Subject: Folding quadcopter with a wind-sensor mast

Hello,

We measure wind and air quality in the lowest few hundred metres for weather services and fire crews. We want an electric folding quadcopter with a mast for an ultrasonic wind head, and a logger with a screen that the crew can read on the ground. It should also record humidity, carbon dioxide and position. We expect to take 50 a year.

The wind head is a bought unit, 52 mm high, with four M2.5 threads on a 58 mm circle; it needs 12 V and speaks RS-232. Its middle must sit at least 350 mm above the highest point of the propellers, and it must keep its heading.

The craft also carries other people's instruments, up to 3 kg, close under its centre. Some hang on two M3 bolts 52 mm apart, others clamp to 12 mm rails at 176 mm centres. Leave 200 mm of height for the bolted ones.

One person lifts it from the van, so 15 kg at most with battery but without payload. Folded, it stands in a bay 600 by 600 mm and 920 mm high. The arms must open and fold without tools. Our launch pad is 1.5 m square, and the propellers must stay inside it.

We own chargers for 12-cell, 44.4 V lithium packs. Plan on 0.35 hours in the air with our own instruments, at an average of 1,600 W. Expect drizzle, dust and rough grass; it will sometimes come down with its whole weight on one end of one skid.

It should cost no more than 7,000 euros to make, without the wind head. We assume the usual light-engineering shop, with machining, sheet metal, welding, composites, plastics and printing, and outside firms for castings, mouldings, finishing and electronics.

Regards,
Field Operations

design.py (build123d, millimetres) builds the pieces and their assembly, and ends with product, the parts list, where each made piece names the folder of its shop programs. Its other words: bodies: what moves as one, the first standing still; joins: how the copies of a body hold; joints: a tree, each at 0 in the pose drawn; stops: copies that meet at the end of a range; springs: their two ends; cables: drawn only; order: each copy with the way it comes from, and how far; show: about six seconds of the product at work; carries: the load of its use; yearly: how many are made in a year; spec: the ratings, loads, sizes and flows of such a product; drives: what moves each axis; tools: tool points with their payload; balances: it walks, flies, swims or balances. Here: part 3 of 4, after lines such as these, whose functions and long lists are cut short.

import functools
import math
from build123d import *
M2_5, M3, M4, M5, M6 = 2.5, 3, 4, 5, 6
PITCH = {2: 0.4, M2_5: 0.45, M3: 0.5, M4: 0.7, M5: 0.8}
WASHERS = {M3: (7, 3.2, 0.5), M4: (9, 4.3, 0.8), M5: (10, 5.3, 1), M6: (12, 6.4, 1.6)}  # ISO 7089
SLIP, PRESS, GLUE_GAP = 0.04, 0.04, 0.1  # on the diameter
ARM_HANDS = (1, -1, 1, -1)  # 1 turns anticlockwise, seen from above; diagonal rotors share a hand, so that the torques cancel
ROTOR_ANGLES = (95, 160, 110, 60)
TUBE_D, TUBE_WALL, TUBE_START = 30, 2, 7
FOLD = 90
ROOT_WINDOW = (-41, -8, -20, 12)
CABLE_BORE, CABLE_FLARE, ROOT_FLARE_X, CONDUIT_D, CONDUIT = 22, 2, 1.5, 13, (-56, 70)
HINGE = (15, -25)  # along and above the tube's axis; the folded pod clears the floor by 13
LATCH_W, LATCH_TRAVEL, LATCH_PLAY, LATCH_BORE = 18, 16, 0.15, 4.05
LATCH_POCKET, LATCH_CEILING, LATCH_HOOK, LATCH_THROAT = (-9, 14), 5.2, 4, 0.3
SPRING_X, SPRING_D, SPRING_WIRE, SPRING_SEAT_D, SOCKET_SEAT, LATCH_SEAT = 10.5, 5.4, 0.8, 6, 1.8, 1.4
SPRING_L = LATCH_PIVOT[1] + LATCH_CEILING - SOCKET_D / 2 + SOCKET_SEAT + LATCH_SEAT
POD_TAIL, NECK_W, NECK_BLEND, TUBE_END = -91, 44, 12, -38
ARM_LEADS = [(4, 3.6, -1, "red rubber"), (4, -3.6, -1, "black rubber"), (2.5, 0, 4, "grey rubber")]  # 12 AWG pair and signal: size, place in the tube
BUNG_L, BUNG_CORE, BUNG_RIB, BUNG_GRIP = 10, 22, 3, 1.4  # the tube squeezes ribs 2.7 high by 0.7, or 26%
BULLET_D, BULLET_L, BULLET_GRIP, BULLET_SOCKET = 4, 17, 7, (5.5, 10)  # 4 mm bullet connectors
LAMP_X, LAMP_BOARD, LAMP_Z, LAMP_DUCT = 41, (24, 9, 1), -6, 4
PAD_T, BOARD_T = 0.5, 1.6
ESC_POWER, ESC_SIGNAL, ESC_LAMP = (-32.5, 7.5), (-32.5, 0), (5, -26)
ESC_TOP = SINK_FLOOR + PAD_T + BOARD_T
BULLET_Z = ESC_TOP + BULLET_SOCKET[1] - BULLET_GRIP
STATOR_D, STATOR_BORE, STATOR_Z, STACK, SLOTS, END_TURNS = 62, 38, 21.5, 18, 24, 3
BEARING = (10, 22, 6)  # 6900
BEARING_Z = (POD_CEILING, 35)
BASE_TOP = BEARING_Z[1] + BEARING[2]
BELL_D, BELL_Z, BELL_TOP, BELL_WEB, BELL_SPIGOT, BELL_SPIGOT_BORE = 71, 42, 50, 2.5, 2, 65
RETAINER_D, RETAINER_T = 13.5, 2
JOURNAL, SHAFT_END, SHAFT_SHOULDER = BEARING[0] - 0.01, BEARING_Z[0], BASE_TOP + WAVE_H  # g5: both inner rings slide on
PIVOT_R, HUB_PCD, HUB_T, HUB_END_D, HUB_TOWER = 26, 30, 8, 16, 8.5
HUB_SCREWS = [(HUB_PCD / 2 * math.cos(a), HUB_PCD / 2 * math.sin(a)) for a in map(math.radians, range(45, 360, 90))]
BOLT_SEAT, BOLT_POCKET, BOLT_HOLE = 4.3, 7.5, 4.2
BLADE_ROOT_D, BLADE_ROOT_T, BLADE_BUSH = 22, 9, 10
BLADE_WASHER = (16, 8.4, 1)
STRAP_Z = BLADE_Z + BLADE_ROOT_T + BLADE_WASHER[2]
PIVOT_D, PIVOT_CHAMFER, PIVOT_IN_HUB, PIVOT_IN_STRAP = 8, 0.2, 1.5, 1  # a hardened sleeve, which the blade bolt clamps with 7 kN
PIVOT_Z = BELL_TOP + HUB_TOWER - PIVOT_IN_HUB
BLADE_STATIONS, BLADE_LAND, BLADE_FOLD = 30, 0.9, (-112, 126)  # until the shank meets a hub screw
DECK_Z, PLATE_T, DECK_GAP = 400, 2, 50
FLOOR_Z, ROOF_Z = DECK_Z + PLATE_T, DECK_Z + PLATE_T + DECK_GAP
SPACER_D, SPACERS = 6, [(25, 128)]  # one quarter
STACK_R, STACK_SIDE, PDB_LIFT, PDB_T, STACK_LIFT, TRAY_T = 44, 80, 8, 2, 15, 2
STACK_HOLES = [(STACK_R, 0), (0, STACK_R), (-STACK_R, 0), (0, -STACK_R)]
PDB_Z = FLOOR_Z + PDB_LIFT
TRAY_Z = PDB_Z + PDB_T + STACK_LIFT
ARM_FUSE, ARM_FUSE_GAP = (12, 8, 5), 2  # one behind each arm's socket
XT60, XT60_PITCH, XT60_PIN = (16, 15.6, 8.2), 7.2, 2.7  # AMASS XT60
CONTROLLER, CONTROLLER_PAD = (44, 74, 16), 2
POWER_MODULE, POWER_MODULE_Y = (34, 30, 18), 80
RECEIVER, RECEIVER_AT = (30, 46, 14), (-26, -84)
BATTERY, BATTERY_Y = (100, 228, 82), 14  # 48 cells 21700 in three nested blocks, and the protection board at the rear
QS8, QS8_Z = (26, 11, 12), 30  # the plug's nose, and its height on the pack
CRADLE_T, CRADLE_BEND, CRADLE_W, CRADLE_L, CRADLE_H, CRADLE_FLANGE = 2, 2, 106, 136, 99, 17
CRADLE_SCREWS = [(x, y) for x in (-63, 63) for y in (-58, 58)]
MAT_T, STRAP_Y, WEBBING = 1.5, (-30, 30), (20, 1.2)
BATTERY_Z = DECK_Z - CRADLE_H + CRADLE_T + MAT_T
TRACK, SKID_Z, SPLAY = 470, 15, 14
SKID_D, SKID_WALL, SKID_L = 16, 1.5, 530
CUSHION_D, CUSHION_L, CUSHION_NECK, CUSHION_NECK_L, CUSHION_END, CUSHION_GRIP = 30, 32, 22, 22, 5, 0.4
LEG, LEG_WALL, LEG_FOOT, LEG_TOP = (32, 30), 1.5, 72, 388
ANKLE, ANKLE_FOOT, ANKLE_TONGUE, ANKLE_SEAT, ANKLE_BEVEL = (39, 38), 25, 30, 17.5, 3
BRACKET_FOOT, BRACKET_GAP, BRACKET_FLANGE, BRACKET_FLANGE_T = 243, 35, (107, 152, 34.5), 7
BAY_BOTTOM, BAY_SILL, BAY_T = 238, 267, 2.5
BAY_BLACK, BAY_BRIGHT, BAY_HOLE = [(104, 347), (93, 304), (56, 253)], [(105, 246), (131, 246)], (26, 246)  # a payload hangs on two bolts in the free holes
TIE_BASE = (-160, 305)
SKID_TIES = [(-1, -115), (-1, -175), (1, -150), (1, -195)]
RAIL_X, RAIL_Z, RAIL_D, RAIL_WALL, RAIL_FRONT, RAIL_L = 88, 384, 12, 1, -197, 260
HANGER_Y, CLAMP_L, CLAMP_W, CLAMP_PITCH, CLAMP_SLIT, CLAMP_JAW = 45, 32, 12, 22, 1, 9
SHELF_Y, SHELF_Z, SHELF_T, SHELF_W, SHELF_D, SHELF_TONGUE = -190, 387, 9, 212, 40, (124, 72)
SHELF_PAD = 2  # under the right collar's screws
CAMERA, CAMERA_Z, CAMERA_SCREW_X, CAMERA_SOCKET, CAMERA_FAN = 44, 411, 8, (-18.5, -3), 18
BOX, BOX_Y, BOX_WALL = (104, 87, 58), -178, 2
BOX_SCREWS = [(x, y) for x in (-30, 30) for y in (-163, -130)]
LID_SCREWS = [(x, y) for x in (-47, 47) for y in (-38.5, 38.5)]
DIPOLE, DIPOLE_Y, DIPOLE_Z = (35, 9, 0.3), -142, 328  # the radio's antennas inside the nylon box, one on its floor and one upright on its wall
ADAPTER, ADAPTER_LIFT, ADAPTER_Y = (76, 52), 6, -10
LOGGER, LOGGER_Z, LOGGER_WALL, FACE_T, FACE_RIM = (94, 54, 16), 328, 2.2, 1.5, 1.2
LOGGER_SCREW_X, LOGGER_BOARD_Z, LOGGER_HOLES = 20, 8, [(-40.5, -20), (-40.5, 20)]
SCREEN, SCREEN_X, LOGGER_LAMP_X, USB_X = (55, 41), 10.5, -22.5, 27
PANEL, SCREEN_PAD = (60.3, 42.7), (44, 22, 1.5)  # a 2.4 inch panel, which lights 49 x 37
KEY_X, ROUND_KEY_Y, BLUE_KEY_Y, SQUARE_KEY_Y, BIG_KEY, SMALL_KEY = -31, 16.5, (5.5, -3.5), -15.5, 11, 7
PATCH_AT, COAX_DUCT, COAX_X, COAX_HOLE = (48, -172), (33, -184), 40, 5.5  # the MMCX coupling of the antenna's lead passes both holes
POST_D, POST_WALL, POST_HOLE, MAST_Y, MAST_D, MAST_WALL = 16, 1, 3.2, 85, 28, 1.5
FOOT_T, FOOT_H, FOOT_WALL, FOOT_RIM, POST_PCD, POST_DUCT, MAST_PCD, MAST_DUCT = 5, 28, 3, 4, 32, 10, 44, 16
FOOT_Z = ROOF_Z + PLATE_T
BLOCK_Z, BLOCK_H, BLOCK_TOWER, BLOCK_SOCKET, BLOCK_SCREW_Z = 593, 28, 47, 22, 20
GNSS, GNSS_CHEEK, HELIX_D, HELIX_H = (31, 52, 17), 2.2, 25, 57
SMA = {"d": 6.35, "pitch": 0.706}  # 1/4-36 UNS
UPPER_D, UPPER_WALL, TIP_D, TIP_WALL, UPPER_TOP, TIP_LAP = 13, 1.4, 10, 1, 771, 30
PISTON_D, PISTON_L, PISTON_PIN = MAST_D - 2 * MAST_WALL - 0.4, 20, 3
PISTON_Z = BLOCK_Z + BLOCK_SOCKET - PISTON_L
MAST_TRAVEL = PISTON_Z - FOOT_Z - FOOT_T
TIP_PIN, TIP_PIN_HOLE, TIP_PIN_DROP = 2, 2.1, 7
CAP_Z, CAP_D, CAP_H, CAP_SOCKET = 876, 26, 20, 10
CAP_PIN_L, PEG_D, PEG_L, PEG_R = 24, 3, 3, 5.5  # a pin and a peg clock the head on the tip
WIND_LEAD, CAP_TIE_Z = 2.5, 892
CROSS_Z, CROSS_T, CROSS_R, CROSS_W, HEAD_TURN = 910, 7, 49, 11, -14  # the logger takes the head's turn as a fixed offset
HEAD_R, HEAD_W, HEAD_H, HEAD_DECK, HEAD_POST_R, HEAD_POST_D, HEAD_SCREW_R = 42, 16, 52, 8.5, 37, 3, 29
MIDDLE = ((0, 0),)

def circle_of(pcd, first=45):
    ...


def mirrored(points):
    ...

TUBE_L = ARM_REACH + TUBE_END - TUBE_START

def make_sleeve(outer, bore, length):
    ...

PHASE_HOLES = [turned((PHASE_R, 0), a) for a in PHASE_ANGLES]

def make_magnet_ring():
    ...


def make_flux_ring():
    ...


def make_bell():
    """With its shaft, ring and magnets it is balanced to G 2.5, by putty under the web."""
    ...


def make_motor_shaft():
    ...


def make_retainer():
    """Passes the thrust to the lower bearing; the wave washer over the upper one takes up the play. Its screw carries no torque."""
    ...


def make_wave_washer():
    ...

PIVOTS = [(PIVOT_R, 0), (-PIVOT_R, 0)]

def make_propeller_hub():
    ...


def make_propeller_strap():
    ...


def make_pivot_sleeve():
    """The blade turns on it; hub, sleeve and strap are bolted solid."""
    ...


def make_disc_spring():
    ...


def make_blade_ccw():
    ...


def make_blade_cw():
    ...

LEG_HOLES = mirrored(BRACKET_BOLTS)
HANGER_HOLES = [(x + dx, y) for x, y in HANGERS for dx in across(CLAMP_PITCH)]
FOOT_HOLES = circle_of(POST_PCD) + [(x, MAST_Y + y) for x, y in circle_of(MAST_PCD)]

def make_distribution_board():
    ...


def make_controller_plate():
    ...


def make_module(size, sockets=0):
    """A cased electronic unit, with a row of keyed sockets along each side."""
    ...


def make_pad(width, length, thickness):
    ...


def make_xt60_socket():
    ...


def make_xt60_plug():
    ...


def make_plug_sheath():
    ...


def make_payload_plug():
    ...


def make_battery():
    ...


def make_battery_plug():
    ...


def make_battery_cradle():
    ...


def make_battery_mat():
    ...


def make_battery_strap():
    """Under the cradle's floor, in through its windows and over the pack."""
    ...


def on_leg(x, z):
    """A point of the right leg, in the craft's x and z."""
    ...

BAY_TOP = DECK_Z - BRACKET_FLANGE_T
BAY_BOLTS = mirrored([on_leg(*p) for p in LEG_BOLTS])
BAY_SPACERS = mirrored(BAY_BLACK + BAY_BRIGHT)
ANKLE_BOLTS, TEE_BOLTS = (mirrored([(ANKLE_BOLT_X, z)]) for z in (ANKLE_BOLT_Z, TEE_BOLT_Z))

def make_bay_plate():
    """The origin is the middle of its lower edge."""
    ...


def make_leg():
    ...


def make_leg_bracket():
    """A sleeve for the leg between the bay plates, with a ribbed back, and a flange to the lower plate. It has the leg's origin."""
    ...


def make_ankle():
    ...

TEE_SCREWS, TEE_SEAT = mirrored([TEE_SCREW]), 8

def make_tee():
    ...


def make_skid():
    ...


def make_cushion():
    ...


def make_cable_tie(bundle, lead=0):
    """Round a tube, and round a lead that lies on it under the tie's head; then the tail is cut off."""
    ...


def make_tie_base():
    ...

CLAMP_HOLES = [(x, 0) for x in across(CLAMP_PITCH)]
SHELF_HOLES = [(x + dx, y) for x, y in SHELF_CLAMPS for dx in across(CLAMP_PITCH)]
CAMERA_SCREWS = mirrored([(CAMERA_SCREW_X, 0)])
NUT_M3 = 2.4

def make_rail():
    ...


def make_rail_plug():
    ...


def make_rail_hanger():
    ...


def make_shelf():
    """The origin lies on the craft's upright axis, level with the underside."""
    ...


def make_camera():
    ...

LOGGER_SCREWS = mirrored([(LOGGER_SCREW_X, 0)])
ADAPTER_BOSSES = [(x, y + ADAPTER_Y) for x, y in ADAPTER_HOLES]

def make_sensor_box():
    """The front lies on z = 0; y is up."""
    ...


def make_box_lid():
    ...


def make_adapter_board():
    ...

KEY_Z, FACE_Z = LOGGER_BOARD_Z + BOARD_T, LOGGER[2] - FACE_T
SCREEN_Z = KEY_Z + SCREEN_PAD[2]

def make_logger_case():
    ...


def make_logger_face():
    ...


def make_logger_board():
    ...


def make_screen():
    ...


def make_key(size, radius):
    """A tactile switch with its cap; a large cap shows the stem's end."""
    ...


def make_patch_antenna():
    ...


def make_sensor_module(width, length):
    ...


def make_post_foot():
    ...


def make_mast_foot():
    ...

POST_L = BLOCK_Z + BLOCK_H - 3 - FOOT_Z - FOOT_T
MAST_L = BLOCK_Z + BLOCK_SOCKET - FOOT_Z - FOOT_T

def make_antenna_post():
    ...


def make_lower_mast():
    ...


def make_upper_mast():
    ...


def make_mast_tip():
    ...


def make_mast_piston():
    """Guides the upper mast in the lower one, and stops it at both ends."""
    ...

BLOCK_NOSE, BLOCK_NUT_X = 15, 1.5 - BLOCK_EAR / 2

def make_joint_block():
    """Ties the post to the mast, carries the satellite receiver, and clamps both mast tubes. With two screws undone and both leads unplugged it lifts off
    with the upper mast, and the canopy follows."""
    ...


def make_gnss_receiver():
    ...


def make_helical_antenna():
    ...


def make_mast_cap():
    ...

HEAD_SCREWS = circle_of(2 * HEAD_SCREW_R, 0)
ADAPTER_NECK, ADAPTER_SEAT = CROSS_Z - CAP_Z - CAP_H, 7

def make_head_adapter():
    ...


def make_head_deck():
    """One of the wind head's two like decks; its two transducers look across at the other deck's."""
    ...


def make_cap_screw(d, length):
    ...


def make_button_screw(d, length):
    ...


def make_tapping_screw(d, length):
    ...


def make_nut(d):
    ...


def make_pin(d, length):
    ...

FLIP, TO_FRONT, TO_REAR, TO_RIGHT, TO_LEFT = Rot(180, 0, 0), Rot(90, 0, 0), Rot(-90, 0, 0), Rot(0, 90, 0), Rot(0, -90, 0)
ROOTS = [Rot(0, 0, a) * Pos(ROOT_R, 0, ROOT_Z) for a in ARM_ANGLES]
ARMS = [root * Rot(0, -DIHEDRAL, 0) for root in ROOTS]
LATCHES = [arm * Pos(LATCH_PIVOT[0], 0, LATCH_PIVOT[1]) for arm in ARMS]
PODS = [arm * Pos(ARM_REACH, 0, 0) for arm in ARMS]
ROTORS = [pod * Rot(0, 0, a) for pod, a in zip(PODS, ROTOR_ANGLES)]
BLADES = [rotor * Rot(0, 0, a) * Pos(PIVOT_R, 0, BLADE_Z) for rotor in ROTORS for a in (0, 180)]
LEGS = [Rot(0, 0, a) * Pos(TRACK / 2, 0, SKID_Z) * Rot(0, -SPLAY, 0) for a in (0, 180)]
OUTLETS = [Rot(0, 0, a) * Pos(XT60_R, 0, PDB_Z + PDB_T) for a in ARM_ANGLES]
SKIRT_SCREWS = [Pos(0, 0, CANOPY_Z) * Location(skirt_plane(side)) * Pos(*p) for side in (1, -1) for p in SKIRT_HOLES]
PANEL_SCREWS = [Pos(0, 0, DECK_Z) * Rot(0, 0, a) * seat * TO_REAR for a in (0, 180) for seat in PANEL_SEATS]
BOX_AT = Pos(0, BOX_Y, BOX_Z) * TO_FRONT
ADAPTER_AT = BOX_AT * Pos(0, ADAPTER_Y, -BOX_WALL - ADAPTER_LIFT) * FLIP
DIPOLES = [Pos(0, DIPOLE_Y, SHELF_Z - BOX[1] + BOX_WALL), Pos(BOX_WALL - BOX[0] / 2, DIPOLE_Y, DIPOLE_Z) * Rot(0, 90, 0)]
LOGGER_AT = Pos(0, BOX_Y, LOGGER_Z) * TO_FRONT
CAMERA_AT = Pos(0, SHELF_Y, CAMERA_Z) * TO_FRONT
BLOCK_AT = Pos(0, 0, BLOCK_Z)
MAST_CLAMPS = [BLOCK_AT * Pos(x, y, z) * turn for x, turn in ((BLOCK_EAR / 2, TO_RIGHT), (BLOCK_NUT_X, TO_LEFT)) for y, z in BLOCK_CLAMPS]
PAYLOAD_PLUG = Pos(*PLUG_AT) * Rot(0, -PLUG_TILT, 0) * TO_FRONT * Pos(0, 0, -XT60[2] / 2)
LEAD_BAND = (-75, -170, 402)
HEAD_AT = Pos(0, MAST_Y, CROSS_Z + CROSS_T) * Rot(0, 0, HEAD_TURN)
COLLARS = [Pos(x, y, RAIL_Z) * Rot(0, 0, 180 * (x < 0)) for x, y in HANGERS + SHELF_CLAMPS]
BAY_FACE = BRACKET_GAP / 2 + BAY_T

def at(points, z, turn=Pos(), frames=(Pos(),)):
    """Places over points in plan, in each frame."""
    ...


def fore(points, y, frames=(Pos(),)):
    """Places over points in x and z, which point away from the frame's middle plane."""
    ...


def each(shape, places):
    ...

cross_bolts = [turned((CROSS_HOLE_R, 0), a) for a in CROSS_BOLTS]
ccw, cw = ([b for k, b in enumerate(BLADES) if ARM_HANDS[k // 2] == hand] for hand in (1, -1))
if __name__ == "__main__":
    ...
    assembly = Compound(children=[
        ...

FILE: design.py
        *each(make_sleeve(13.8, BEARING[0], BEARING[2]), [rotor * Pos(0, 0, z) for rotor in ROTORS for z in BEARING_Z]),  # Bearing inner ring
        *each(make_motor_shaft(), ROTORS),  # Motor shaft
        *each(make_bell(), ROTORS),  # Bell
        *each(make_flux_ring(), ROTORS),  # Flux ring
        *each(make_magnet_ring(), at(MIDDLE, STATOR_Z, frames=ROTORS)),  # Magnet ring
        *each(make_wave_washer(), at(MIDDLE, BASE_TOP, frames=ROTORS)),  # Wave washer
        *each(make_retainer(), at(MIDDLE, SHAFT_END - RETAINER_T, frames=ROTORS)),  # Retainer
        *each(make_button_screw(M4, 8), at(MIDDLE, SHAFT_END - RETAINER_T, FLIP, ROTORS)),  # Retainer screw

        *each(make_propeller_hub(), at(MIDDLE, BELL_TOP, frames=ROTORS)),  # Propeller hub
        *each(make_cap_screw(M3, 14), at(HUB_SCREWS, BELL_TOP + HUB_T, frames=ROTORS)),  # Hub screw
        *each(make_propeller_strap(), at(MIDDLE, STRAP_Z, frames=ROTORS)),  # Propeller strap
        *each(make_cap_screw(M4, 25), at(PIVOTS, BELL_TOP + BOLT_SEAT, FLIP, ROTORS)),  # Blade bolt
        *each(make_pivot_sleeve(), at(PIVOTS, PIVOT_Z, frames=ROTORS)),  # Pivot sleeve
        *each(make_disc_spring(), at(PIVOTS, BELL_TOP + HUB_TOWER, frames=ROTORS)),  # Blade spring
        *each(make_sleeve(*BLADE_WASHER), [blade * Pos(0, 0, z) for blade in BLADES for z in (-BLADE_WASHER[2], BLADE_ROOT_T)]),  # Blade washer
        *each(make_blade_ccw(), ccw),  # Blade CCW
        *each(make_blade_cw(), cw),  # Blade CW
        *each(make_sleeve(BLADE_BUSH, PIVOT_D + SLIP, BLADE_ROOT_T), BLADES),  # Blade bush

        *each(make_sleeve(SPACER_D, 3.2, PDB_LIFT), at(STACK_HOLES, FLOOR_Z)),  # Board spacer
        Pos(0, 0, PDB_Z) * make_distribution_board(),  # Distribution board-1
        *each(make_sleeve(SPACER_D, M3, STACK_LIFT), at(STACK_HOLES, PDB_Z + PDB_T)),  # Stack spacer
        *each(make_button_screw(M3, 20), at(STACK_HOLES, DECK_Z, FLIP)),  # Stack screw
        *each(make_xt60_socket(), OUTLETS),  # Arm power socket
        *each(make_pad(*ARM_FUSE), at([(-ARM_FUSE_GAP - ARM_FUSE[0] / 2, 0)], 0, frames=OUTLETS)),  # Arm fuse
        *each(make_xt60_plug(), [p * Pos(XT60[0], 0, 0) for p in OUTLETS]),  # Arm power plug

        Pos(0, 0, TRAY_Z) * make_controller_plate(),  # Controller plate-1
        *each(make_button_screw(M3, 8), at(STACK_HOLES, TRAY_Z + TRAY_T)),  # Controller plate screw
        Pos(0, 0, TRAY_Z + TRAY_T) * make_pad(36, 50, CONTROLLER_PAD),  # Controller pad-1
        Pos(0, 0, TRAY_Z + TRAY_T + CONTROLLER_PAD) * make_module(CONTROLLER, 5),  # Flight controller-1
        Pos(0, POWER_MODULE_Y, FLOOR_Z) * make_module(POWER_MODULE, 1),  # Power module-1
        Pos(*RECEIVER_AT, FLOOR_Z) * make_module(RECEIVER, 2),  # Radio receiver-1

        Pos(0, 0, DECK_Z - CRADLE_H) * make_battery_cradle(),  # Battery cradle-1
        *each(make_button_screw(M4, 10), at(CRADLE_SCREWS, DECK_Z - CRADLE_T, FLIP)),  # Cradle screw
        *each(make_nut(M4), at(CRADLE_SCREWS, FLOOR_Z)),  # Cradle nut
        Pos(0, 0, BATTERY_Z - MAT_T) * make_battery_mat(),  # Battery mat-1
        Pos(0, BATTERY_Y, BATTERY_Z) * make_battery(),  # Battery-1
        Pos(0, BATTERY_Y + BATTERY[1] / 2, BATTERY_Z + QS8_Z) * make_battery_plug(),  # Battery plug-1
        *each(make_battery_strap(), [Pos(0, y, DECK_Z - CRADLE_H) for y in STRAP_Y]),  # Battery strap

        *each(make_bay_plate(), fore([(0, BAY_BOTTOM)], -BRACKET_GAP / 2) + [Pos(0, BAY_FACE, BAY_BOTTOM) * TO_FRONT]),  # Bay plate
        *each(make_sleeve(SPACER_D, M3, BRACKET_GAP), [Pos(x, BRACKET_GAP / 2, z) * TO_FRONT for x, z in BAY_SPACERS]),  # Bay spacer
        *each(make_cap_screw(M3, 10), [p for side in (-1, 1) for p in fore(mirrored(BAY_BLACK), side * BAY_FACE)]),  # Bay screw
        *each(make_cap_screw(M3, 10), [p for side in (-1, 1) for p in fore(mirrored(BAY_BRIGHT), side * BAY_FACE)]),  # Crossbar screw
        *each(make_leg_bracket(), LEGS),  # Leg bracket
        *each(make_cap_screw(M4, 25), at(LEG_HOLES, BAY_TOP - WASHERS[M4][2], FLIP)),  # Bracket bolt
        *each(make_sleeve(*WASHERS[M4]), at(LEG_HOLES, BAY_TOP, FLIP)),  # Bracket washer
        *each(make_leg(), LEGS),  # Leg
        *each(make_cap_screw(M3, 45), fore(BAY_BOLTS, -BAY_FACE)),  # Leg bolt
        *each(make_nut(M3), fore(BAY_BOLTS, BAY_FACE)),  # Leg nut
        *each(make_ankle(), LEGS),  # Ankle
        *each(make_cap_screw(M3, 35), fore(mirrored([on_leg(*p) for p in ANKLE_BOLTS]), -LEG[1] / 2)),  # Ankle bolt
        *each(make_cap_screw(M3, 40), fore(mirrored([on_leg(*p) for p in TEE_BOLTS]), -ANKLE_SEAT)),  # Tongue bolt
        *each(make_nut(M3), [p for leg, side in zip(LEGS, (1, -1)) for p in fore(ANKLE_BOLTS, side * LEG[1] / 2, [leg]) + fore(TEE_BOLTS, side * ANKLE_SEAT, [leg])]),  # Ankle nut
        *each(make_tee(), LEGS),  # Tee
        *each(make_cap_screw(M3, 22), [leg * Pos(TEE_SEAT, y, z) * TO_RIGHT for leg in LEGS for y, z in TEE_SCREWS]),  # Tee screw
        *each(make_nut(M3), [leg * Pos(-TEE_SEAT, y, z) * TO_LEFT for leg in LEGS for y, z in TEE_SCREWS]),  # Tee nut
        *each(make_skid(), [leg * Pos(0, SKID_L / 2, 0) * TO_FRONT for leg in LEGS]),  # Skid
        *each(make_cushion(), [leg * turn * Pos(0, 0, -SKID_L / 2 - CUSHION_END) for leg in LEGS for turn in (TO_FRONT, TO_REAR)]),  # Cushion
        *each(make_cable_tie(SKID_D), [Pos(side * TRACK / 2, y, SKID_Z) * Rot(0, -25, 0) * TO_FRONT for side, y in SKID_TIES]),  # Skid tie
        fore([TIE_BASE], -BAY_FACE)[0] * Rot(0, 0, -SPLAY) * make_tie_base(),  # Tie base-1

        *each(make_rail_hanger(), COLLARS[:4]),  # Rail hanger
        *each(make_cap_screw(M3, 30), at(HANGER_HOLES, FLOOR_Z)),  # Hanger screw
        *each(make_cap_screw(M3, 25), at(SHELF_HOLES[:2], SHELF_Z + SHELF_T + SHELF_PAD) + at(SHELF_HOLES[2:], SHELF_Z + SHELF_T)),  # Shelf screw
        *each(make_nut(M3), at(CLAMP_HOLES, NUT_M3 - CLAMP_JAW, FLIP, COLLARS)),  # Rail nut
        *each(make_rail(), [Pos(x, RAIL_FRONT, RAIL_Z) * TO_REAR for x in (RAIL_X, -RAIL_X)]),  # Rail
        *each(make_rail_plug(), [Pos(x, y, RAIL_Z) * turn for y, turn in ((RAIL_FRONT, TO_REAR), (RAIL_FRONT + RAIL_L, TO_FRONT)) for x in (RAIL_X, -RAIL_X)]),  # Rail plug
        Pos(0, 0, SHELF_Z) * make_shelf(),  # Shelf-1
        CAMERA_AT * make_camera(),  # Camera-1
        *each(make_button_screw(M3, 8), [Pos(x, SHELF_Y + 4, CAMERA_Z) * TO_REAR for x, _ in CAMERA_SCREWS]),  # Camera screw
        PAYLOAD_PLUG * Pos(0, 0, -0.5) * make_plug_sheath(),  # Plug sheath-1
        PAYLOAD_PLUG * Pos(17, 0, 0) * make_payload_plug(),  # Payload plug-1
        Pos(*LEAD_BAND) * TO_RIGHT * make_sleeve(10, 6, 4),  # Lead band-1
        Pos(*PATCH_AT, SHELF_Z + SHELF_T) * make_patch_antenna(),  # Patch antenna-1
        Pos(62, SHELF_Y + 11, SHELF_Z) * FLIP * make_sensor_module(17, 20),  # Humidity sensor-1
        BOX_AT * make_sensor_box(),  # Sensor box-1
        *each(make_pad(*DIPOLE), DIPOLES),  # Radio antenna
        *each(make_tapping_screw(2.9, 16), at(BOX_SCREWS, SHELF_Z + SHELF_T)),  # Box screw
        BOX_AT * Pos(0, 0, -BOX[2]) * make_box_lid(),  # Box lid-1
        *each(make_tapping_screw(2.9, 9.5), at(LID_SCREWS, -BOX[2] - BOX_WALL, FLIP, [BOX_AT])),  # Lid screw
        ADAPTER_AT * make_adapter_board(),  # Adapter board-1
        *each(make_tapping_screw(2.2, 6.5), at(ADAPTER_BOSSES, -BOX_WALL - ADAPTER_LIFT - BOARD_T, FLIP, [BOX_AT]) + at(LOGGER_HOLES, KEY_Z, frames=[LOGGER_AT])),  # Board screw
        *each(make_sensor_module(28, 24), [Pos(BOX[0] / 2, BOX_Y + 26, z) * TO_RIGHT for z in (325, 372)]),  # Gas sensor
        LOGGER_AT * make_logger_case(),  # Logger case-1
        *each(make_tapping_screw(2.9, 8), at(LOGGER_SCREWS, -BOX_WALL, FLIP, [LOGGER_AT])),  # Logger screw
        LOGGER_AT * Pos(0, 0, LOGGER_BOARD_Z) * make_logger_board(),  # Logger board-1
        LOGGER_AT * Pos(0, 0, FACE_Z) * make_logger_face(),  # Logger face-1
        LOGGER_AT * Pos(SCREEN_X, 0, KEY_Z) * make_pad(*SCREEN_PAD),  # Screen pad-1
        LOGGER_AT * Pos(SCREEN_X, 0, SCREEN_Z) * make_screen(),  # Screen-1
        LOGGER_AT * Pos(KEY_X, ROUND_KEY_Y, KEY_Z) * make_key(BIG_KEY, BIG_KEY / 2 - 0.1),  # Log button-1
        LOGGER_AT * Pos(KEY_X, SQUARE_KEY_Y, KEY_Z) * make_key(BIG_KEY, 1),  # Power button-1
        *each(make_key(SMALL_KEY, 1), at([(KEY_X, y) for y in BLUE_KEY_Y], KEY_Z, frames=[LOGGER_AT])),  # Menu button
        LOGGER_AT * Pos(1.5 - LOGGER[0] / 2, 0, KEY_Z) * make_pad(12, 7, 4.5),  # Logger plug-1

        Pos(0, 0, FOOT_Z) * make_post_foot(),  # Post foot-1
        Pos(0, MAST_Y, FOOT_Z) * make_mast_foot(),  # Mast foot-1
        *each(make_button_screw(M3, 8), at(FOOT_HOLES, ROOF_Z, FLIP)),  # Foot screw
        Pos(0, 0, FOOT_Z + FOOT_T) * make_antenna_post(),  # Antenna post-1
        Pos(0, MAST_Y, FOOT_Z + FOOT_T) * make_lower_mast(),  # Lower mast-1
        BLOCK_AT * make_joint_block(),  # Joint block-1
        fore([(0, BLOCK_SCREW_Z)], 0.5 - BLOCK_NOSE, [BLOCK_AT])[0] * make_button_screw(M3, 10),  # Post screw-1
        *each(make_sleeve(*WASHERS[M3]), MAST_CLAMPS[:2]),  # Mast clamp washer
        *each(make_cap_screw(M3, 20), at(MIDDLE, WASHERS[M3][2], frames=MAST_CLAMPS[:2])),  # Mast clamp screw
        *each(make_nut(M3), MAST_CLAMPS[2:]),  # Mast clamp nut
        BLOCK_AT * Pos(0, 0, BLOCK_H) * make_gnss_receiver(),  # Satellite receiver-1
        BLOCK_AT * Pos(0, 0, BLOCK_H + GNSS[2]) * make_helical_antenna(),  # Helical antenna-1
        Pos(0, MAST_Y, PISTON_Z) * make_upper_mast(),  # Upper mast-1
        Pos(0, MAST_Y, PISTON_Z) * make_mast_piston(),  # Mast piston-1
        Pos(0, MAST_Y + 12, PISTON_Z + PISTON_L / 2) * TO_FRONT * make_pin(PISTON_PIN, 24),  # Piston pin-1
        Pos(0, MAST_Y, UPPER_TOP - TIP_LAP) * make_mast_tip(),  # Mast tip-1
        Pos(0, MAST_Y + 6, UPPER_TOP - TIP_PIN_DROP) * TO_FRONT * make_pin(TIP_PIN, 12),  # Tip pin-1
        Pos(0, MAST_Y, CAP_Z) * make_mast_cap(),  # Mast cap-1
        Pos(-CAP_PIN_L / 2, MAST_Y, CAP_Z + CAP_SOCKET / 2) * TO_RIGHT * make_pin(TIP_PIN, CAP_PIN_L),  # Cap pin-1
        Pos(0, MAST_Y, CAP_TIE_Z) * Rot(0, 0, -90) * make_cable_tie(CAP_D, WIND_LEAD),  # Cap tie-1
        HEAD_AT * Pos(0, 0, -CROSS_T - ADAPTER_NECK) * make_head_adapter(),  # Head adapter-1
        Pos(0, MAST_Y, CAP_Z + CAP_H + ADAPTER_SEAT) * make_cap_screw(M5, 16),  # Adapter screw-1
        *each(make_head_deck(), [HEAD_AT, HEAD_AT * Pos(0, 0, HEAD_H) * Rot(0, 0, 90) * FLIP]),  # Wind head deck
        *each(make_pin(HEAD_POST_D, HEAD_H - 2 * HEAD_DECK + 10), at(circle_of(2 * HEAD_POST_R, 0), HEAD_DECK - 5, frames=[HEAD_AT])),  # Wind head post
        *each(make_button_screw(M2_5, 12), at(HEAD_SCREWS, -CROSS_T, FLIP, [HEAD_AT])),  # Wind head screw
        *each(make_cap_screw(M2_5, 12), at(cross_bolts, 0, frames=[HEAD_AT])),  # Cross bolt
        *each(make_nut(M2_5), at(cross_bolts, -CROSS_T, FLIP, [HEAD_AT])),  # Cross nut
    ])

# ---------------------------------------------------------------- product

ALU, HARD_ALU, LAMINATE, NYLON = "aluminium 6061-T6", "aluminium 7075-T6", "phenolic laminate", "PA12"
ANODISED, CARBON, BLACK, BRIGHT, DARK, MASK = "#17171a anodised", "#1c1c1e plastic", "#1a1a1c plastic", "stainless steel", "blackened steel", "green plastic"
CORNERS = ("front left", "front right", "rear right", "rear left")
X, Y, Z = (1, 0, 0), (0, 1, 0), (0, 0, 1)
NX, NY, NZ = (-1, 0, 0), (0, -1, 0), (0, 0, -1)


def made(name, material, finish, **more):
    return {name: {"folder": name.lower().replace(" ", "_"), "material": material, "finish": finish, **more}}


def bought(name, what, finish, material=None, grams=None, **more):
    return {name: {"bought": what, "finish": finish, **({"material": material, "grams": grams} if material else {}), **more}}


def female(d, places, start, end):
    return [{"male": False, "d": d, "pitch": PITCH[d], "from": [x, y, start], "to": [x, y, end]} for x, y in places]


def spacer(name, length, d=M3):
    return bought(name, f"aluminium round spacer M{d} x {length}, threaded, outside {2 * d}", ANODISED, "aluminium", round(0.0067 * d * d * length, 1),
                  threads=female(d, MIDDLE, 0, length))


def carbon_tube(name, d, wall, length):
    return bought(name, f"roll-wrapped carbon tube {d:g} x {d - 2 * wall:g}, twill, 100 GPa, cut to {length:g}", CARBON, "carbon fibre",
                  round(1.55e-3 * math.pi * (d - wall) * wall * length))


def batch(name, count=1, k=0):
    """The names of the k-th lot of copies."""
    return [f"{name}-{k * count + i + 1}" for i in range(count)]


def one(name, k=0):
    return f"{name}-{k + 1}"


def point(frame, x=0, y=0, z=0):
    return [round(v, 3) for v in (frame * Pos(x, y, z)).position]


def way(frame, direction):
    return [round(v, 6) for v in (frame * Pos(*direction)).position - frame.position]


def put(copies, direction=None, travel=40, frame=Pos()):
    step = {"put": [copies] if isinstance(copies, str) else copies}
    return {**step, "from": way(frame, direction), "travel": travel} if direction else step


def group(name, *steps):
    return {"group": name, "steps": list(steps)}


def blade(k, i):
    return one("Blade CCW" if ARM_HANDS[k] > 0 else "Blade CW", k // 2 * 2 + i)


def cable(d, finish, *stops):
    """Through points, each of them on the frame unless a body's name comes before it."""
    stops = [s if isinstance(s[0], str) else ("frame", s) for s in stops]
    spots = [Vector(*p) for _, p in stops]
    legs = [(b - a).normalized() for a, b in zip(spots, spots[1:])]
    heads = [(a + b).normalized() for a, b in zip(legs[:1] + legs, legs + legs[-1:])]
    return {"d": d, "finish": finish, "through": [[body, list(p), [round(v, 3) for v in head]] for (body, p), head in zip(stops, heads)]}


# Every screw in a metal thread is set with medium thread locker, and every nut has a nylon collar.
PIECES = [
    made("Lower plate", HARD_ALU, ANODISED), made("Upper plate", HARD_ALU, ANODISED), made("Controller plate", LAMINATE, CARBON), made("Bay plate", LAMINATE, CARBON),
    made("Canopy", "ASA", "#f4f4f8 plastic"), made("End panel", NYLON, BLACK), made("Side panel", NYLON, BLACK), made("Panel block", NYLON, BLACK),
    made("Arm root", ALU, ANODISED), made("Tube socket", ALU, ANODISED), made("Latch", HARD_ALU, ANODISED), made("Latch spring", "stainless steel 304", BRIGHT),
    made("Pod housing", ALU, ANODISED), made("Heat sink", ALU, ANODISED), made("Lens", "PETG", "clear"),
    made("Thermal pad", "silicone", "grey plastic"), made("Speed controller board", "FR4", MASK), made("Lamp board", "FR4", "white plastic"),
    made("Stator base", ALU, ANODISED), made("Motor shaft", "stainless steel 420", BRIGHT), made("Bell", HARD_ALU, ANODISED), made("Flux ring", "mild steel S235", "black paint"),
    made("Retainer", "stainless steel 303", BRIGHT), made("Propeller hub", HARD_ALU, ANODISED), made("Propeller strap", HARD_ALU, ANODISED),
    made("Pivot sleeve", "stainless steel 420", BRIGHT),
    made("Distribution board", "FR4", MASK), made("Battery cradle", "aluminium 5052-H32", ANODISED), made("Battery mat", "rubber EPDM", "black rubber"),
    made("Leg bracket", NYLON, BLACK), made("Leg", ALU, ANODISED), made("Ankle", NYLON, BLACK), made("Tee", NYLON, BLACK), made("Skid", HARD_ALU, "#c8cacc anodised"),
    made("Cushion", "rubber EPDM", "black rubber"), made("Rail hanger", NYLON, BLACK), made("Shelf", NYLON, BLACK),
    made("Sensor box", NYLON, BLACK), made("Box lid", NYLON, BLACK), made("Adapter board", "FR4", MASK),
    made("Logger case", NYLON, "#7fb0e8 plastic"), made("Logger face", "acrylic", "#e6e8ee plastic"), made("Logger board", "FR4", MASK),
    made("Post foot", ALU, ANODISED), made("Mast foot", ALU, ANODISED), made("Joint block", NYLON, BLACK),
    made("Upper mast", ALU, ANODISED), made("Mast tip", ALU, ANODISED), made("Mast piston", "acetal (POM)", BLACK), made("Mast cap", ALU, "#c8201c anodised"),
    made("Head adapter", NYLON, BLACK),

    carbon_tube("Arm tube", TUBE_D, TUBE_WALL, TUBE_L), carbon_tube("Rail", RAIL_D, RAIL_WALL, RAIL_L),
    carbon_tube("Antenna post", POST_D, POST_WALL, POST_L), carbon_tube("Lower mast", MAST_D, MAST_WALL, MAST_L),
    *(bought(name, "folding propeller blade 24 x 10 with its bush, carbon-filled nylon, in balanced pairs of each hand, 7000 rpm", *rest) for name, *rest in (
        ("Blade CCW", "#2a2b2d plastic", "carbon-filled PA66", 45), ("Blade CW", "#2a2b2d plastic", "carbon-filled PA66", 45), ("Blade bush", "bronze", "bronze", 2.2))),
    bought("Stator core", "wound stator 6218, 24 slots, 180 KV, 50 V, 3 N m peak", "grey steel", "electrical steel", 128),
    bought("Stator winding", "wound stator 6218, 24 slots, 180 KV, 50 V, 3 N m peak", "copper", "copper", 85),
    bought("Magnet ring", "rotor magnet ring 68.6 x 63 x 18, 28 poles, N45SH", "nickel", "neodymium", 66),
    bought("Bearing outer ring", "BEARING 6900", BRIGHT), bought("Bearing inner ring", "BEARING 6900", BRIGHT),
    bought("Wave washer", "wave spring washer for bearing 624, 12.6 x 10 x 0.2, 1.4 high when free, 15 N", "bright steel", "spring steel", 0.07, flexible=True),
    bought("Blade washer", "plastic washer M8, 8.4 x 16 x 1, thin, nylon", BLACK, "PA66", 0.2),
    bought("Blade spring", "disc spring DIN 2093 C, 16 x 8.2 x 0.4, 154 N, stainless", BRIGHT, "stainless spring steel", 0.47, flexible=True),
    bought("Phase socket", "gold bullet socket 4 mm for a board, 80 A", "gold", "brass", 1.1), bought("Phase pin", "gold bullet pin 4 mm, 17 long, 80 A", "gold", "brass", 1.5),
    bought("Phase bush", "nylon insulating bush 4 x 6 x 4.5, flange 8", "white plastic", "PA66", 0.1),
    bought("Catch pin", "hardened dowel pin 5 m6 x 30, stainless, ISO 8734", BRIGHT, "hardened stainless steel", 4.6),
    bought("Hinge bush", "flanged plain bush 6 x 8 x 6, flange 12, plastic", "#3a3a3c plastic", "bearing plastic", 0.3),
    bought("Hinge screw", "shoulder screw 6 x 30, M5, ISO 7379, A2", BRIGHT, "stainless steel", 10.4,
           threads=[{"male": True, "d": M5, "pitch": PITCH[M5], "from": [0, 0, -2.4], "to": [0, 0, -9.5]}]),
    *(bought(name, "blind rivet 3.2 x 8, dome, aluminium, grip 3.5 to 5", ANODISED, "aluminium AlMg3.5", 0.4, set=True) for name in ("Socket rivet", "Pod rivet")),
    spacer("Deck spacer", DECK_GAP), spacer("Stack spacer", STACK_LIFT), spacer("Bay spacer", BRACKET_GAP), spacer("Leg spacer", DECK_GAP, M4),
    bought("Board spacer", "aluminium round spacer M3 x 8, plain, outside 6", "aluminium", "aluminium", 0.4),
    bought("Arm fuse", "surface-mount fuse 60 A, 75 V DC, breaks 1500 A, melts within 20000 A2s", "white plastic", "ceramic", 1.5),
    bought("Arm power socket", "XT60PW-F board socket, keyed, 60 A", "yellow plastic", "PA66", 4), bought("Arm power plug", "XT60H-M plug, keyed, 60 A", "yellow plastic", "PA66", 4),
    bought("Flight controller", "flight controller with gyros, compass and barometer, 5 V 2.5 W", "#303236 plastic", "ABS", 60),
    bought("Controller pad", "adhesive foam damping pad 36 x 50 x 2", "grey foam", "foam", 1),
    bought("Power module", "power module 60 V 200 A with current sensor, 5 V 3 A output", "#b02020 paint", "aluminium", 55),
    bought("Radio receiver", "radio and video link unit 2.4 GHz, 12 V 4 W", "#303236 plastic", "ABS", 35),
    bought("Radio antenna", "adhesive film dipole antenna 2.4 GHz, 35 x 9, with a coaxial lead 1.13 x 200 and U.FL plug", BLACK, "polyimide", 0.3),
    bought("Battery", "lithium battery pack 12S 44.4 V 16 Ah, with protection board, fuse and thermistor", BLACK, "lithium cells", 3800),
    bought("Battery plug", "QS8-S anti-spark plug, keyed, 110 A, 300 A peak", BLACK, "PA66", 28),
    *(bought(name, "XT60H socket with sheath, keyed, 60 A", finish, "PA66", 3) for name, finish in (("Payload plug", "yellow plastic"), ("Plug sheath", "#c8281e plastic"))),
    bought("Grommet", "push-in rubber grommet for a 20 mm hole, bore 15, 2 mm panel", "black rubber", "rubber", 1.6, flexible=True),
    bought("Cable bung", "soft silicone insert with two ribs for a 26 mm bore, 10 long, for three leads", "black rubber", "silicone rubber", 6),
    bought("Lead band", "rubber cable marker 6 x 4", "#e8642c plastic", "rubber", 0.2),
    bought("Battery strap", "hook and loop strap 20 x 450", "black fabric", "fabric", 8, flexible=True),
    bought("Skid tie", "cable tie 3.6 x 140, nylon, 180 N", BLACK, "pa66", 0.7, flexible=True),
    bought("Cap tie", "cable tie 3.6 x 140, red nylon, 180 N", "#c8201c plastic", "pa66", 0.7, flexible=True),
    bought("Tie base", "adhesive cable tie base 19 x 19", BLACK, "pa66", 1),
    bought("Rail plug", "ribbed tube end plug, for tube dia. 12 x 1", "black rubber", "rubber", 1),
    bought("Camera", "pilot's camera 44 x 44, 12 V 2 W", BLACK, "ABS", 45, threads=female(M3, CAMERA_SCREWS, 0, 6)),
    bought("Patch antenna", "active GNSS patch antenna 25 x 25, MMCX lead, 3.3 V", "#c08a66 paint", "ceramic", 18),
    bought("Humidity sensor", "humidity and temperature sensor module with regulator and level shifter, I2C, 5 V", "#c9c9bd paint", "FR4", 3),
    bought("Gas sensor", "carbon dioxide sensor module, I2C, 5 V 0.2 W", "#26282c paint", "FR4", 6),
    bought("Screen", "touch LCD panel 2.4 inch, 60.3 x 42.7, flat lead, 3.3 V 0.3 W", "#202022 plastic", "glass", 16),
    bought("Screen pad", "adhesive foam pad 44 x 22 x 1.5", "grey foam", "foam", 0.3),
    bought("Log button", "tactile switch 6 x 6, surface mount, with round cap 11, 12 V 50 mA", "#dedede plastic", "PA6", 1),
    bought("Power button", "tactile switch 6 x 6, surface mount, with square cap 11, 12 V 50 mA", "#dedede plastic", "PA6", 1),
    bought("Menu button", "tactile switch 6 x 6, surface mount, with square cap 7, 12 V 50 mA", "#2a78e0 plastic", "PA6", 0.5),
    bought("Logger plug", "JST PH connector pair, 2 poles, keyed, 2 A", "#c8281e plastic", "PA66", 0.5),
    bought("Satellite receiver", "RTK GNSS receiver with compass, 5 V 1 W", BLACK, "aluminium", 32, threads=[{"male": True, **SMA, "from": [0, 0, GNSS[2]], "to": [0, 0, GNSS[2] + 5]}]),
    bought("Helical antenna", "helical GNSS antenna 27.5 x 57, SMA", BLACK, "ABS", 19, threads=[{"male": False, **SMA, "from": [0, 0, 0], "to": [0, 0, 6]}]),
    bought("Wind head deck", "three-axis ultrasonic anemometer, 0 to 50 m/s, 12 V 0.4 W", "#2b2c2f plastic", "PA12", 21, threads=female(M2_5, HEAD_SCREWS, 0, 6)),
    bought("Wind head post", "three-axis ultrasonic anemometer, 0 to 50 m/s, 12 V 0.4 W", BRIGHT, "stainless steel", 2),
    *(bought(name, size, BRIGHT) for name, size in {
        "Deck screw": "ISO7380 M3x10", "Panel screw": "TAPPING 2.9x9.5", "Canopy screw": "ISO7380 M3x6", "Hinge washer": "ISO7089 M5",
        "Hinge nut": "ISO7040 M5", "Socket screw": "ISO4762 M3x22", "Socket nut": "ISO10511 M3", "Latch screw": "ISO7380 M4x25", "Latch nut": "ISO10511 M4",
        "Pod clamp screw": "ISO4762 M3x14", "Heat sink screw": "ISO4762 M2.5x14", "Speed controller screw": "ISO7380 M3x8", "Stator screw": "ISO7380 M3x8",
        "Retainer screw": "ISO7380 M4x8", "Stack screw": "ISO7380 M3x20", "Controller plate screw": "ISO7380 M3x8",
        "Cradle screw": "ISO7380 M4x10", "Cradle nut": "ISO10511 M4", "Crossbar screw": "ISO4762 M3x10", "Leg spacer screw": "ISO7380 M4x10",
        "Bracket washer": "ISO7089 M4", "Mast clamp washer": "ISO7089 M3", "Tip pin": "ISO2338 2x12", "Cap pin": "ISO2338 2x24", "Hinge head washer": "ISO7089 M6",
        "Cross bolt": "ISO4762 M2.5x12", "Cross nut": "ISO10511 M2.5",
        "Leg nut": "ISO10511 M3", "Ankle bolt": "ISO4762 M3x35", "Tongue bolt": "ISO4762 M3x40", "Ankle nut": "ISO10511 M3", "Tee nut": "ISO10511 M3", "Hanger screw": "ISO4762 M3x30",
        "Shelf screw": "ISO4762 M3x25", "Rail nut": "ISO10511 M3", "Camera screw": "ISO7380 M3x8", "Box screw": "TAPPING 2.9x16", "Lid screw": "TAPPING 2.9x9.5",
        "Board screw": "TAPPING 2.2x6.5", "Logger screw": "TAPPING 2.9x8", "Foot screw": "ISO7380 M3x8", "Post screw": "ISO7380 M3x10", "Mast clamp screw": "ISO4762 M3x20",
        "Mast clamp nut": "ISO10511 M3", "Piston pin": "ISO2338 3x24", "Adapter screw": "ISO4762 M5x16", "Wind head screw": "ISO7380 M2.5x12"}.items()),
    *(bought(name, size, DARK) for name, size in {"Hub screw": "ISO4762 M3x14", "Bay screw": "ISO4762 M3x10", "Leg bolt": "ISO4762 M3x45", "Tee screw": "ISO4762 M3x22"}.items()),
    bought("Blade bolt", "ISO4762 M4x25", "zinc steel"),  # class 12.9, zinc flake, tightened to 4 N m
    bought("Bracket bolt", "ISO4762 M4x25", "zinc steel"),  # the blades' bolt again, so that no weaker one of its size lies on the bench; 1.5 N m on the nylon flange
    bought("Insert", "INSERT M3x4", "brass"),
]

ON_ARM = {"Tube socket": 1, "Hinge bush": 2, "Socket screw": 2, "Socket nut": 2, "Socket rivet": 2, "Latch spring": 1, "Arm tube": 1, "Cable bung": 1, "Pod housing": 1, "Heat sink": 1,
          "Pod rivet": 1, "Pod clamp screw": 4, "Heat sink screw": 4, "Thermal pad": 1, "Speed controller board": 1, "Speed controller screw": 2, "Lamp board": 1, "Lens": 1,
          "Phase socket": 3, "Phase pin": 3, "Phase bush": 3, "Stator base": 1, "Stator screw": 4, "Stator core": 1, "Stator winding": 1, "Bearing outer ring": 2}
ON_ROTOR = {"Motor shaft": 1, "Bearing inner ring": 2, "Bell": 1, "Flux ring": 1, "Magnet ring": 1, "Wave washer": 1, "Retainer": 1, "Retainer screw": 1,
            "Propeller hub": 1, "Hub screw": 4, "Propeller strap": 1, "Blade bolt": 2, "Pivot sleeve": 2, "Blade spring": 2, "Blade washer": 4}
ON_LATCH = {"Latch": 1, "Latch screw": 1, "Latch nut": 1}
ON_MAST = {"Upper mast": 1, "Mast piston": 1, "Piston pin": 1, "Mast tip": 1, "Tip pin": 1, "Mast cap": 1, "Cap pin": 1, "Cap tie": 1,
           "Head adapter": 1, "Adapter screw": 1, "Wind head deck": 2, "Wind head post": 4, "Wind head screw": 4, "Cross bolt": 2, "Cross nut": 2}


def members(table, k=0):
    return [copy for name, count in table.items() for copy in batch(name, count, k)]


bodies = {"frame": [], "mast": members(ON_MAST)}
joints = [{"name": "mast", "type": "slide", "on": "frame", "moves": "mast", "at": [0, MAST_Y, BLOCK_Z], "axis": Z, "range": [-MAST_TRAVEL, 0],
           "holds_by": ["Joint block-1", "Upper mast-1"]}]
stops = [{"joint": "mast", "at": 0, "between": ["Mast piston-1", "Joint block-1"]}, {"joint": "mast", "at": -MAST_TRAVEL, "between": ["Mast piston-1", "Mast foot-1"]}]
joins, drives, springs, cables, arm_steps, propeller_steps = [], [], [], [], [], []
STOWED = [90 - angle for angle in ROTOR_ANGLES]  # the hub lies across its arm
FOLD_SLACK = [(-91, 13), (-93, 34), (-81, 49), (-69, 34), (-68, 12)]  # a loop between the plates gives 70 mm; the fold draws 50

for k, (corner, root, arm, latch, pod, rotor) in enumerate(zip(CORNERS, ROOTS, ARMS, LATCHES, PODS, ROTORS)):
    ARM, LATCH, ROTOR, pivots = f"{corner} arm", f"{corner} latch", f"{corner} rotor", [f"{corner} blade {i}" for i in (1, 2)]
    bodies |= {ARM: members(ON_ARM, k), LATCH: members(ON_LATCH, k), ROTOR: members(ON_ROTOR, k), **{name: [blade(k, i), one("Blade bush", 2 * k + i)] for i, name in enumerate(pivots)}}
    joints += [
        {"name": ARM, "type": "hinge", "on": "frame", "moves": ARM, "at": point(arm, HINGE[0], 0, HINGE[1]), "axis": way(arm, Y), "range": [0, FOLD],
         "after": {LATCH: LATCH_TRAVEL, ROTOR: STOWED[k], pivots[0]: 90, pivots[1]: -90}, "holds_by": [one("Latch", k), one("Catch pin", k)]},
        {"name": LATCH, "type": "hinge", "on": ARM, "moves": LATCH, "at": point(latch), "axis": way(arm, Y), "range": [0, LATCH_TRAVEL]},
        {"name": ROTOR, "type": "hinge", "on": ARM, "moves": ROTOR, "at": point(pod, z=BASE_TOP), "axis": way(pod, Z)},
        *({"name": name, "type": "hinge", "on": ROTOR, "moves": name, "at": point(BLADES[2 * k + i]), "axis": way(pod, Z), "range": sorted(ARM_HANDS[k] * a for a in BLADE_FOLD),
           "holds_by": [one("Blade washer", 4 * k + 2 * i + 1), blade(k, i)]} for i, name in enumerate(pivots))]
    stops += [{"joint": ARM, "at": end, "between": [one("Tube socket", k), one("Arm root", k)]} for end in (0, FOLD)]
    stops += [{"joint": LATCH, "at": end, "between": [one("Latch", k), one("Tube socket", k)]} for end in (0, LATCH_TRAVEL)]
    drives.append({"joint": ROTOR, "by": [one("Stator core", k), one("Magnet ring", k)], "rated": 1.5, "peak": 3, "speed": 6300 * 6, "brake": False})
    springs.append({"copy": one("Latch spring", k), "from": [ARM, point(latch, SPRING_X, 0, LATCH_CEILING + LATCH_SEAT - SPRING_L)],
                    "to": [LATCH, point(latch, SPRING_X, 0, LATCH_CEILING + LATCH_SEAT)]})
    joins += [[one(a, k), one(b, k), how] for a, b, how in (
        ("Catch pin", "Arm root", "press"), ("Arm tube", "Tube socket", "clamp"), ("Arm tube", "Heat sink", "clamp"), ("Stator core", "Stator base", "glue"),
        ("Cable bung", "Arm tube", "press"),
        ("Motor shaft", "Bell", "press"), ("Flux ring", "Bell", "press"), ("Magnet ring", "Flux ring", "glue"), ("Lamp board", "Heat sink", "glue"), ("Lens", "Heat sink", "glue"))]
    joins += [[one(name, k), "Distribution board-1", "solder"] for name in ("Arm power socket", "Arm fuse")]
    joins += [[one("Arm power plug", k), one("Arm power socket", k), "press"]]  # held by its sprung pins
    for i in (0, 1):
        joins += [[one(a, 2 * k + i), one(b, k), "press"] for a, b in (("Hinge bush", "Tube socket"), ("Bearing outer ring", "Stator base"))]
    for pin, socket, bush in zip(*(batch(f"Phase {name}", 3, k) for name in ("pin", "socket", "bush"))):
        joins += [[socket, one("Speed controller board", k), "solder"], [bush, one("Pod housing", k), "glue"], [pin, bush, "glue"]]  # the glue seals the room
        joins += [[pin, socket, "press"]]  # held by its sprung nose

    bearings = [[one("Bearing outer ring", 2 * k + i), one("Bearing inner ring", 2 * k + i)] for i in (0, 1)]
    arm_steps += [
        group(f"stator {k}", put(one("Stator base", k)), put([one("Stator core", k), one("Stator winding", k)], Z, 30, pod), put(bearings[0], NZ, 12, pod),
              put(bearings[1], Z, 12, pod)),
        group(f"rotor {k}", put(one("Bell", k)), put(one("Motor shaft", k), Z, 45, pod), put(one("Flux ring", k), NZ, 40, pod), put(one("Magnet ring", k), NZ, 40, pod)),
        group(f"motor {k}", put(one("Pod housing", k)), put(batch("Phase bush", 3, k), NZ, 20, pod),
              put([f"@stator {k}", *batch("Phase pin", 3, k)], Z, 25, pod),  # the pins are soldered to the winding's ends beforehand
              put(batch("Stator screw", 4, k), NZ, 25, pod), put(one("Wave washer", k), Z, 20, pod),
              put(f"@rotor {k}", Z, 45, pod), put(one("Retainer", k), NZ, 20, pod), put(one("Retainer screw", k), NZ, 25, pod)),
        group(f"controller {k}", put(one("Speed controller board", k)), put(batch("Phase socket", 3, k), Z, 15, pod)),
        group(f"socket {k}", put(one("Tube socket", k)), put(one("Hinge bush", 2 * k), Y, 20, arm), put(one("Hinge bush", 2 * k + 1), NY, 20, arm)),
        group(f"tube {k}", put(one("Arm tube", k)), put(one("Cable bung", k), X, 15, pod)),
        group(f"root {k}", put(one("Arm root", k)), put(one("Catch pin", k), Y, 35, arm)),
        group(f"arm {k}", put(one("Heat sink", k)), put(one("Thermal pad", k), Z, 20, pod), put(f"@controller {k}", Z, 20, pod),
              put(batch("Speed controller screw", 2, k), Z, 20, pod), put(one("Lamp board", k), X, 15, pod), put(one("Lens", k), X, 15, pod),
              put(f"@tube {k}", Z, 30, pod), put(one("Pod rivet", k), NZ, 15, pod),  # the supply leads are soldered now, with the room open
              put(f"@motor {k}", Z, 30, pod), put(batch("Heat sink screw", 4, k), NZ, 25, pod), put(batch("Pod clamp screw", 4, k), Z, 30, pod),
              put(f"@socket {k}", NX, 60, arm), put(batch("Socket screw", 2, k), Y, 35, arm), put(batch("Socket nut", 2, k), NY, 20, arm),
              put(one("Socket rivet", 2 * k), Y, 15, arm), put(one("Socket rivet", 2 * k + 1), NY, 15, arm),
              put(f"@root {k}", NX, 40, arm), put(one("Hinge head washer", k), Y, 15, arm), put(one("Hinge screw", k), Y, 45, arm),
              put(one("Hinge washer", k), NY, 15, arm), put(one("Hinge nut", k), NY, 15, arm),
              put(one("Latch spring", k), Z, 20, arm), put(one("Latch", k), Z, 25, arm), put(one("Latch screw", k), Y, 30, arm), put(one("Latch nut", k), NY, 15, arm))]
    washers = batch("Blade washer", 4, k)
    propeller_steps += [
        group(f"propeller {k}", put(one("Propeller hub", k)), put(batch("Pivot sleeve", 2, k), Z, 15, pod), put(batch("Blade spring", 2, k), Z, 15, pod),
              put(washers[::2], Z, 15, pod), *(put([blade(k, i), one("Blade bush", 2 * k + i)], Z, 30, pod) for i in (0, 1)),
              put(washers[1::2], Z, 10, pod), put(one("Propeller strap", k), Z, 15, pod), put(batch("Blade bolt", 2, k), NZ, 30, pod)),
        put(f"@propeller {k}", Z, 30, pod), put(batch("Hub screw", 4, k), Z, 35, pod)]

    east, north = (math.copysign(1, v) for v in (root.position.X, root.position.Y))
    for (d, y, z, finish), level in zip(ARM_LEADS, (-13, -8.5, 5)):
        start = point(OUTLETS[k], XT60[0] + 12, y, 4) if y else (east * (CONTROLLER[0] / 2 - 1), north * 27, TRAY_Z + 15)
        end = (ESC_POWER[0], math.copysign(ESC_POWER[1], y), ESC_TOP + 2) if y else (*ESC_SIGNAL, ESC_TOP + 4)
        cables.append(cable(d, finish, start, *(point(root, x, -east * north * aside, level) for x, aside in FOLD_SLACK), *(point(root, x, y, z) for x in (CONDUIT[0], ROOT_WINDOW[1])),
                            (ARM, point(arm, CONDUIT[1], y, z)), *((ARM, point(pod, x, y, z)) for x in (TUBE_END - BUNG_L - 5, TUBE_END + 1)), (ARM, point(pod, *end))))
    # a nylon conduit, fast in the tube, slides in the root: it shields the leads at the hinge, and pushes them back when the arm is raised
    cables.append(cable(CONDUIT_D, BLACK, *(point(root, x) for x in (CONDUIT[0], ROOT_WINDOW[1])), (ARM, point(arm, CONDUIT[1]))))
    for x, y in PHASE_HOLES:
        cables.append(cable(3, "black rubber", *((ARM, point(pod, x, y, z)) for z in (BULLET_Z + BULLET_L, STATOR_Z - END_TURNS))))
    cables.append(cable(1.5, "white rubber", *((ARM, point(pod, *p)) for p in ((*ESC_LAMP, ESC_TOP + 4), (13, -21, 4), (23, -16, 2), (29.5, -8, 0), (31, -3, -2), (35, 0, -3), (LAMP_X, 0, -3)))))

joins += [
    *([one("Insert", i), one("Side panel", i // 2), "press"] for i in range(4)), ["Insert-5", "Joint block-1", "press"],  # knurled and melted in
    *([a, b, "glue"] for a, b in (
        ("Controller pad-1", "Controller plate-1"), ("Flight controller-1", "Controller pad-1"), ("Power module-1", "Lower plate-1"), ("Radio receiver-1", "Lower plate-1"),
        ("Battery mat-1", "Battery cradle-1"), ("Tie base-1", "Bay plate-1"), ("Patch antenna-1", "Shelf-1"), ("Humidity sensor-1", "Shelf-1"), ("Gas sensor-1", "Sensor box-1"),
        ("Gas sensor-2", "Sensor box-1"), ("Logger face-1", "Logger case-1"), ("Screen pad-1", "Logger board-1"), ("Screen-1", "Screen pad-1"),
        ("Radio antenna-1", "Sensor box-1"), ("Radio antenna-2", "Sensor box-1"), ("Antenna post-1", "Post foot-1"), ("Lower mast-1", "Mast foot-1"),
        ("Satellite receiver-1", "Joint block-1"), ("Mast tip-1", "Upper mast-1"), ("Tip pin-1", "Upper mast-1"), ("Mast cap-1", "Mast tip-1"), ("Cap pin-1", "Mast cap-1"))),
    *([key, "Logger board-1", "solder"] for key in ("Log button-1", "Power button-1", "Menu button-1", "Menu button-2", "Logger plug-1")),
    ["Battery plug-1", "Battery-1", "press"],  # held by its sprung pins
    ["Cap tie-1", "Mast cap-1", "tie"], ["Lower mast-1", "Joint block-1", "clamp"], ["Piston pin-1", "Mast piston-1", "press"],
    *([strap, held, "tie"] for strap in batch("Battery strap", 2) for held in ("Battery-1", "Battery cradle-1")),
    *([one("Skid", i), one("Tee", i), "clamp"] for i in (0, 1)), *([one("Cushion", i), one("Skid", i // 2), "press"] for i in range(4)),
    *([one("Skid tie", i), one("Skid", int(side < 0)), "tie"] for i, (side, _) in enumerate(SKID_TIES)),
    *([grommet, "Lower plate-1", "snap"] for grommet in batch("Grommet", 2)),
    *([one("Rail plug", i), one("Rail", i % 2), "press"] for i in range(4)),
    *([one("Rail hanger", i) if i < 4 else "Shelf-1", one("Rail", int(collar.position.X < 0)), "clamp"] for i, collar in enumerate(COLLARS)),
]

order = [
    *arm_steps,
    group("distribution", put("Distribution board-1"), put(batch("Arm fuse", 4), Z, 15), put(batch("Arm power socket", 4), Z, 15)),
    *(group(f"foot {i}", put(one("Tee", i)), put(one("Skid", i), NY, 320), put(batch("Tee screw", 2, i), X, 30, leg), put(batch("Tee nut", 2, i), NX, 20, leg),
            put(one("Cushion", 2 * i), Y, 55, leg), put(one("Cushion", 2 * i + 1), NY, 55, leg), put(one("Ankle", i), Z, 30, leg), put(one("Leg", i), Z, 40, leg),
            put(batch("Ankle bolt", 2, i) + batch("Tongue bolt", 2, i), NY, 35), put(batch("Ankle nut", 4, i), Y, 20), put(one("Leg bracket", i), Z, 150, leg)) for i, leg in enumerate(LEGS)),
    group("undercarriage", put("Bay plate-1"), put(batch("Bay spacer", 10), Y, 30), put(batch("Bay screw", 6), NY, 20), put(batch("Crossbar screw", 4), NY, 20),
          put("@foot 0", Y, 60), put("@foot 1", Y, 60), put("Bay plate-2", Y, 40), put(batch("Bay screw", 6, 1), Y, 20), put(batch("Crossbar screw", 4, 1), Y, 20),
          put(batch("Leg bolt", 6), NY, 45), put(batch("Leg nut", 6), Y, 20), put("Tie base-1", NY, 15), {"put": batch("Skid tie", 4), "in_place": "tied"}),
    group("deck", put("Upper plate-1"), put(["Post foot-1", "Mast foot-1"], Z, 20), put(batch("Foot screw", 8), NZ, 20), put(["Antenna post-1", "Lower mast-1"], Z, 35)),
    group("logger board", put("Logger board-1"), put(["Log button-1", "Power button-1", *batch("Menu button", 2), "Logger plug-1", "Screen pad-1"], NY, 20), put("Screen-1", NY, 20)),
    group("logger", put("Logger case-1"), put("@logger board", NY, 20), put(["Board screw-5", "Board screw-6"], NY, 20), put("Logger face-1", NY, 15)),
    group("instruments", put("Sensor box-1"), put("@logger", NY, 20), put(batch("Logger screw", 2), Y, 70), put("Adapter board-1", Y, 70), put(batch("Board screw", 4), Y, 70),
          *(put(one("Radio antenna", i), Z, 5, place) for i, place in enumerate(DIPOLES)),
          put("Box lid-1", Y, 15), put(batch("Lid screw", 4), Y, 20), put(batch("Gas sensor", 2), X, 15), put("Shelf-1", Z, 20), put(batch("Box screw", 4), Z, 25),
          put("Camera-1", NY, 20), put(batch("Camera screw", 2), Y, 20), put("Patch antenna-1", Z, 20), put("Humidity sensor-1", NY, 30),
          put(batch("Rail nut", 4, 2), NZ, 10)),
    *(group(f"hanger {i}", put(one("Rail hanger", i)), put(batch("Rail nut", 2, i), NZ, 10)) for i in range(4)),
    group("upper mast", put("Upper mast-1"), put("Mast piston-1", NZ, 30), put("Piston pin-1", Y, 30)),
    group("block", put("Joint block-1"), put("Insert-5", NY, 15), put(batch("Mast clamp nut", 2), NX, 20)),
    group("head", put("Mast cap-1"), put("Mast tip-1", NZ, 20), put("Cap pin-1", X, 30), put("Head adapter-1", Z, 15), put("Adapter screw-1", Z, 40),
          put([*batch("Wind head deck", 2), *batch("Wind head post", 4)], Z, 20), put(batch("Wind head screw", 4), NZ, 20), put(batch("Cross bolt", 2), Z, 15),
          put(batch("Cross nut", 2), NZ, 15)),
    *(group(f"side {i}", put(one("Side panel", i)), *(put(one("Insert", 2 * i + j), Z, 12, SKIRT_SCREWS[2 * i + j]) for j in (0, 1))) for i in (0, 1)),

    put("Lower plate-1"), put(batch("Grommet", 2), Z, 15), put(batch("Board spacer", 4), Z, 15), put("@distribution", Z, 20),
    put(batch("Stack screw", 4), NZ, 30), put(batch("Stack spacer", 4), Z, 20),
    *(put(f"@arm {k}", Z, 60) for k in range(4)), *(put(one("Arm power plug", k), X, 12, outlet) for k, outlet in enumerate(OUTLETS)),
    put(batch("Deck spacer", 4), Z, 20), put(batch("Deck screw", 20), NZ, 20),
    put(batch("Panel block", 4), Z, 20), put("@side 0", Z, 60), put("@side 1", Z, 60), put(batch("Panel screw", 8), NZ, 20),
    put("End panel-1", Y, 30), put("End panel-2", NY, 30), *(put(one("Panel screw", 8 + i), Z, 15, place) for i, place in enumerate(PANEL_SCREWS)),
    put(["Power module-1", "Radio receiver-1", "Controller plate-1"], Z, 60), put(batch("Controller plate screw", 4), Z, 20), put("Controller pad-1", Z, 20),
    put("Flight controller-1", Z, 30),
    put("Battery cradle-1", NZ, 30), put(batch("Cradle screw", 4), NZ, 20), put(batch("Cradle nut", 4), Z, 20), {"put": ["Battery mat-1"], "path": [[0, 0, 10], [0, 220, 0]]},
    *(put(f"@hanger {i}", NZ, 20) for i in range(4)), put(batch("Rail", 2), NY, 270), put(batch("Hanger screw", 8), Z, 40),
    put("@undercarriage", NZ, 120), put(batch("Leg spacer", 8), Z, 30), put(batch("Bracket washer", 8), NZ, 15), put(batch("Bracket bolt", 8), NZ, 30),
    put("@instruments", NY, 100), put(batch("Shelf screw", 4), Z, 25),
    put(batch("Rail plug", 2), NY, 20), put(batch("Rail plug", 2, 1), Y, 20),
    put("@deck", Z, 40), put(batch("Deck screw", 20, 1) + batch("Leg spacer screw", 8), Z, 20),
    put("Canopy-1", Z, 220), *(put(one("Canopy screw", i), Z, 15, place) for i, place in enumerate(SKIRT_SCREWS)),
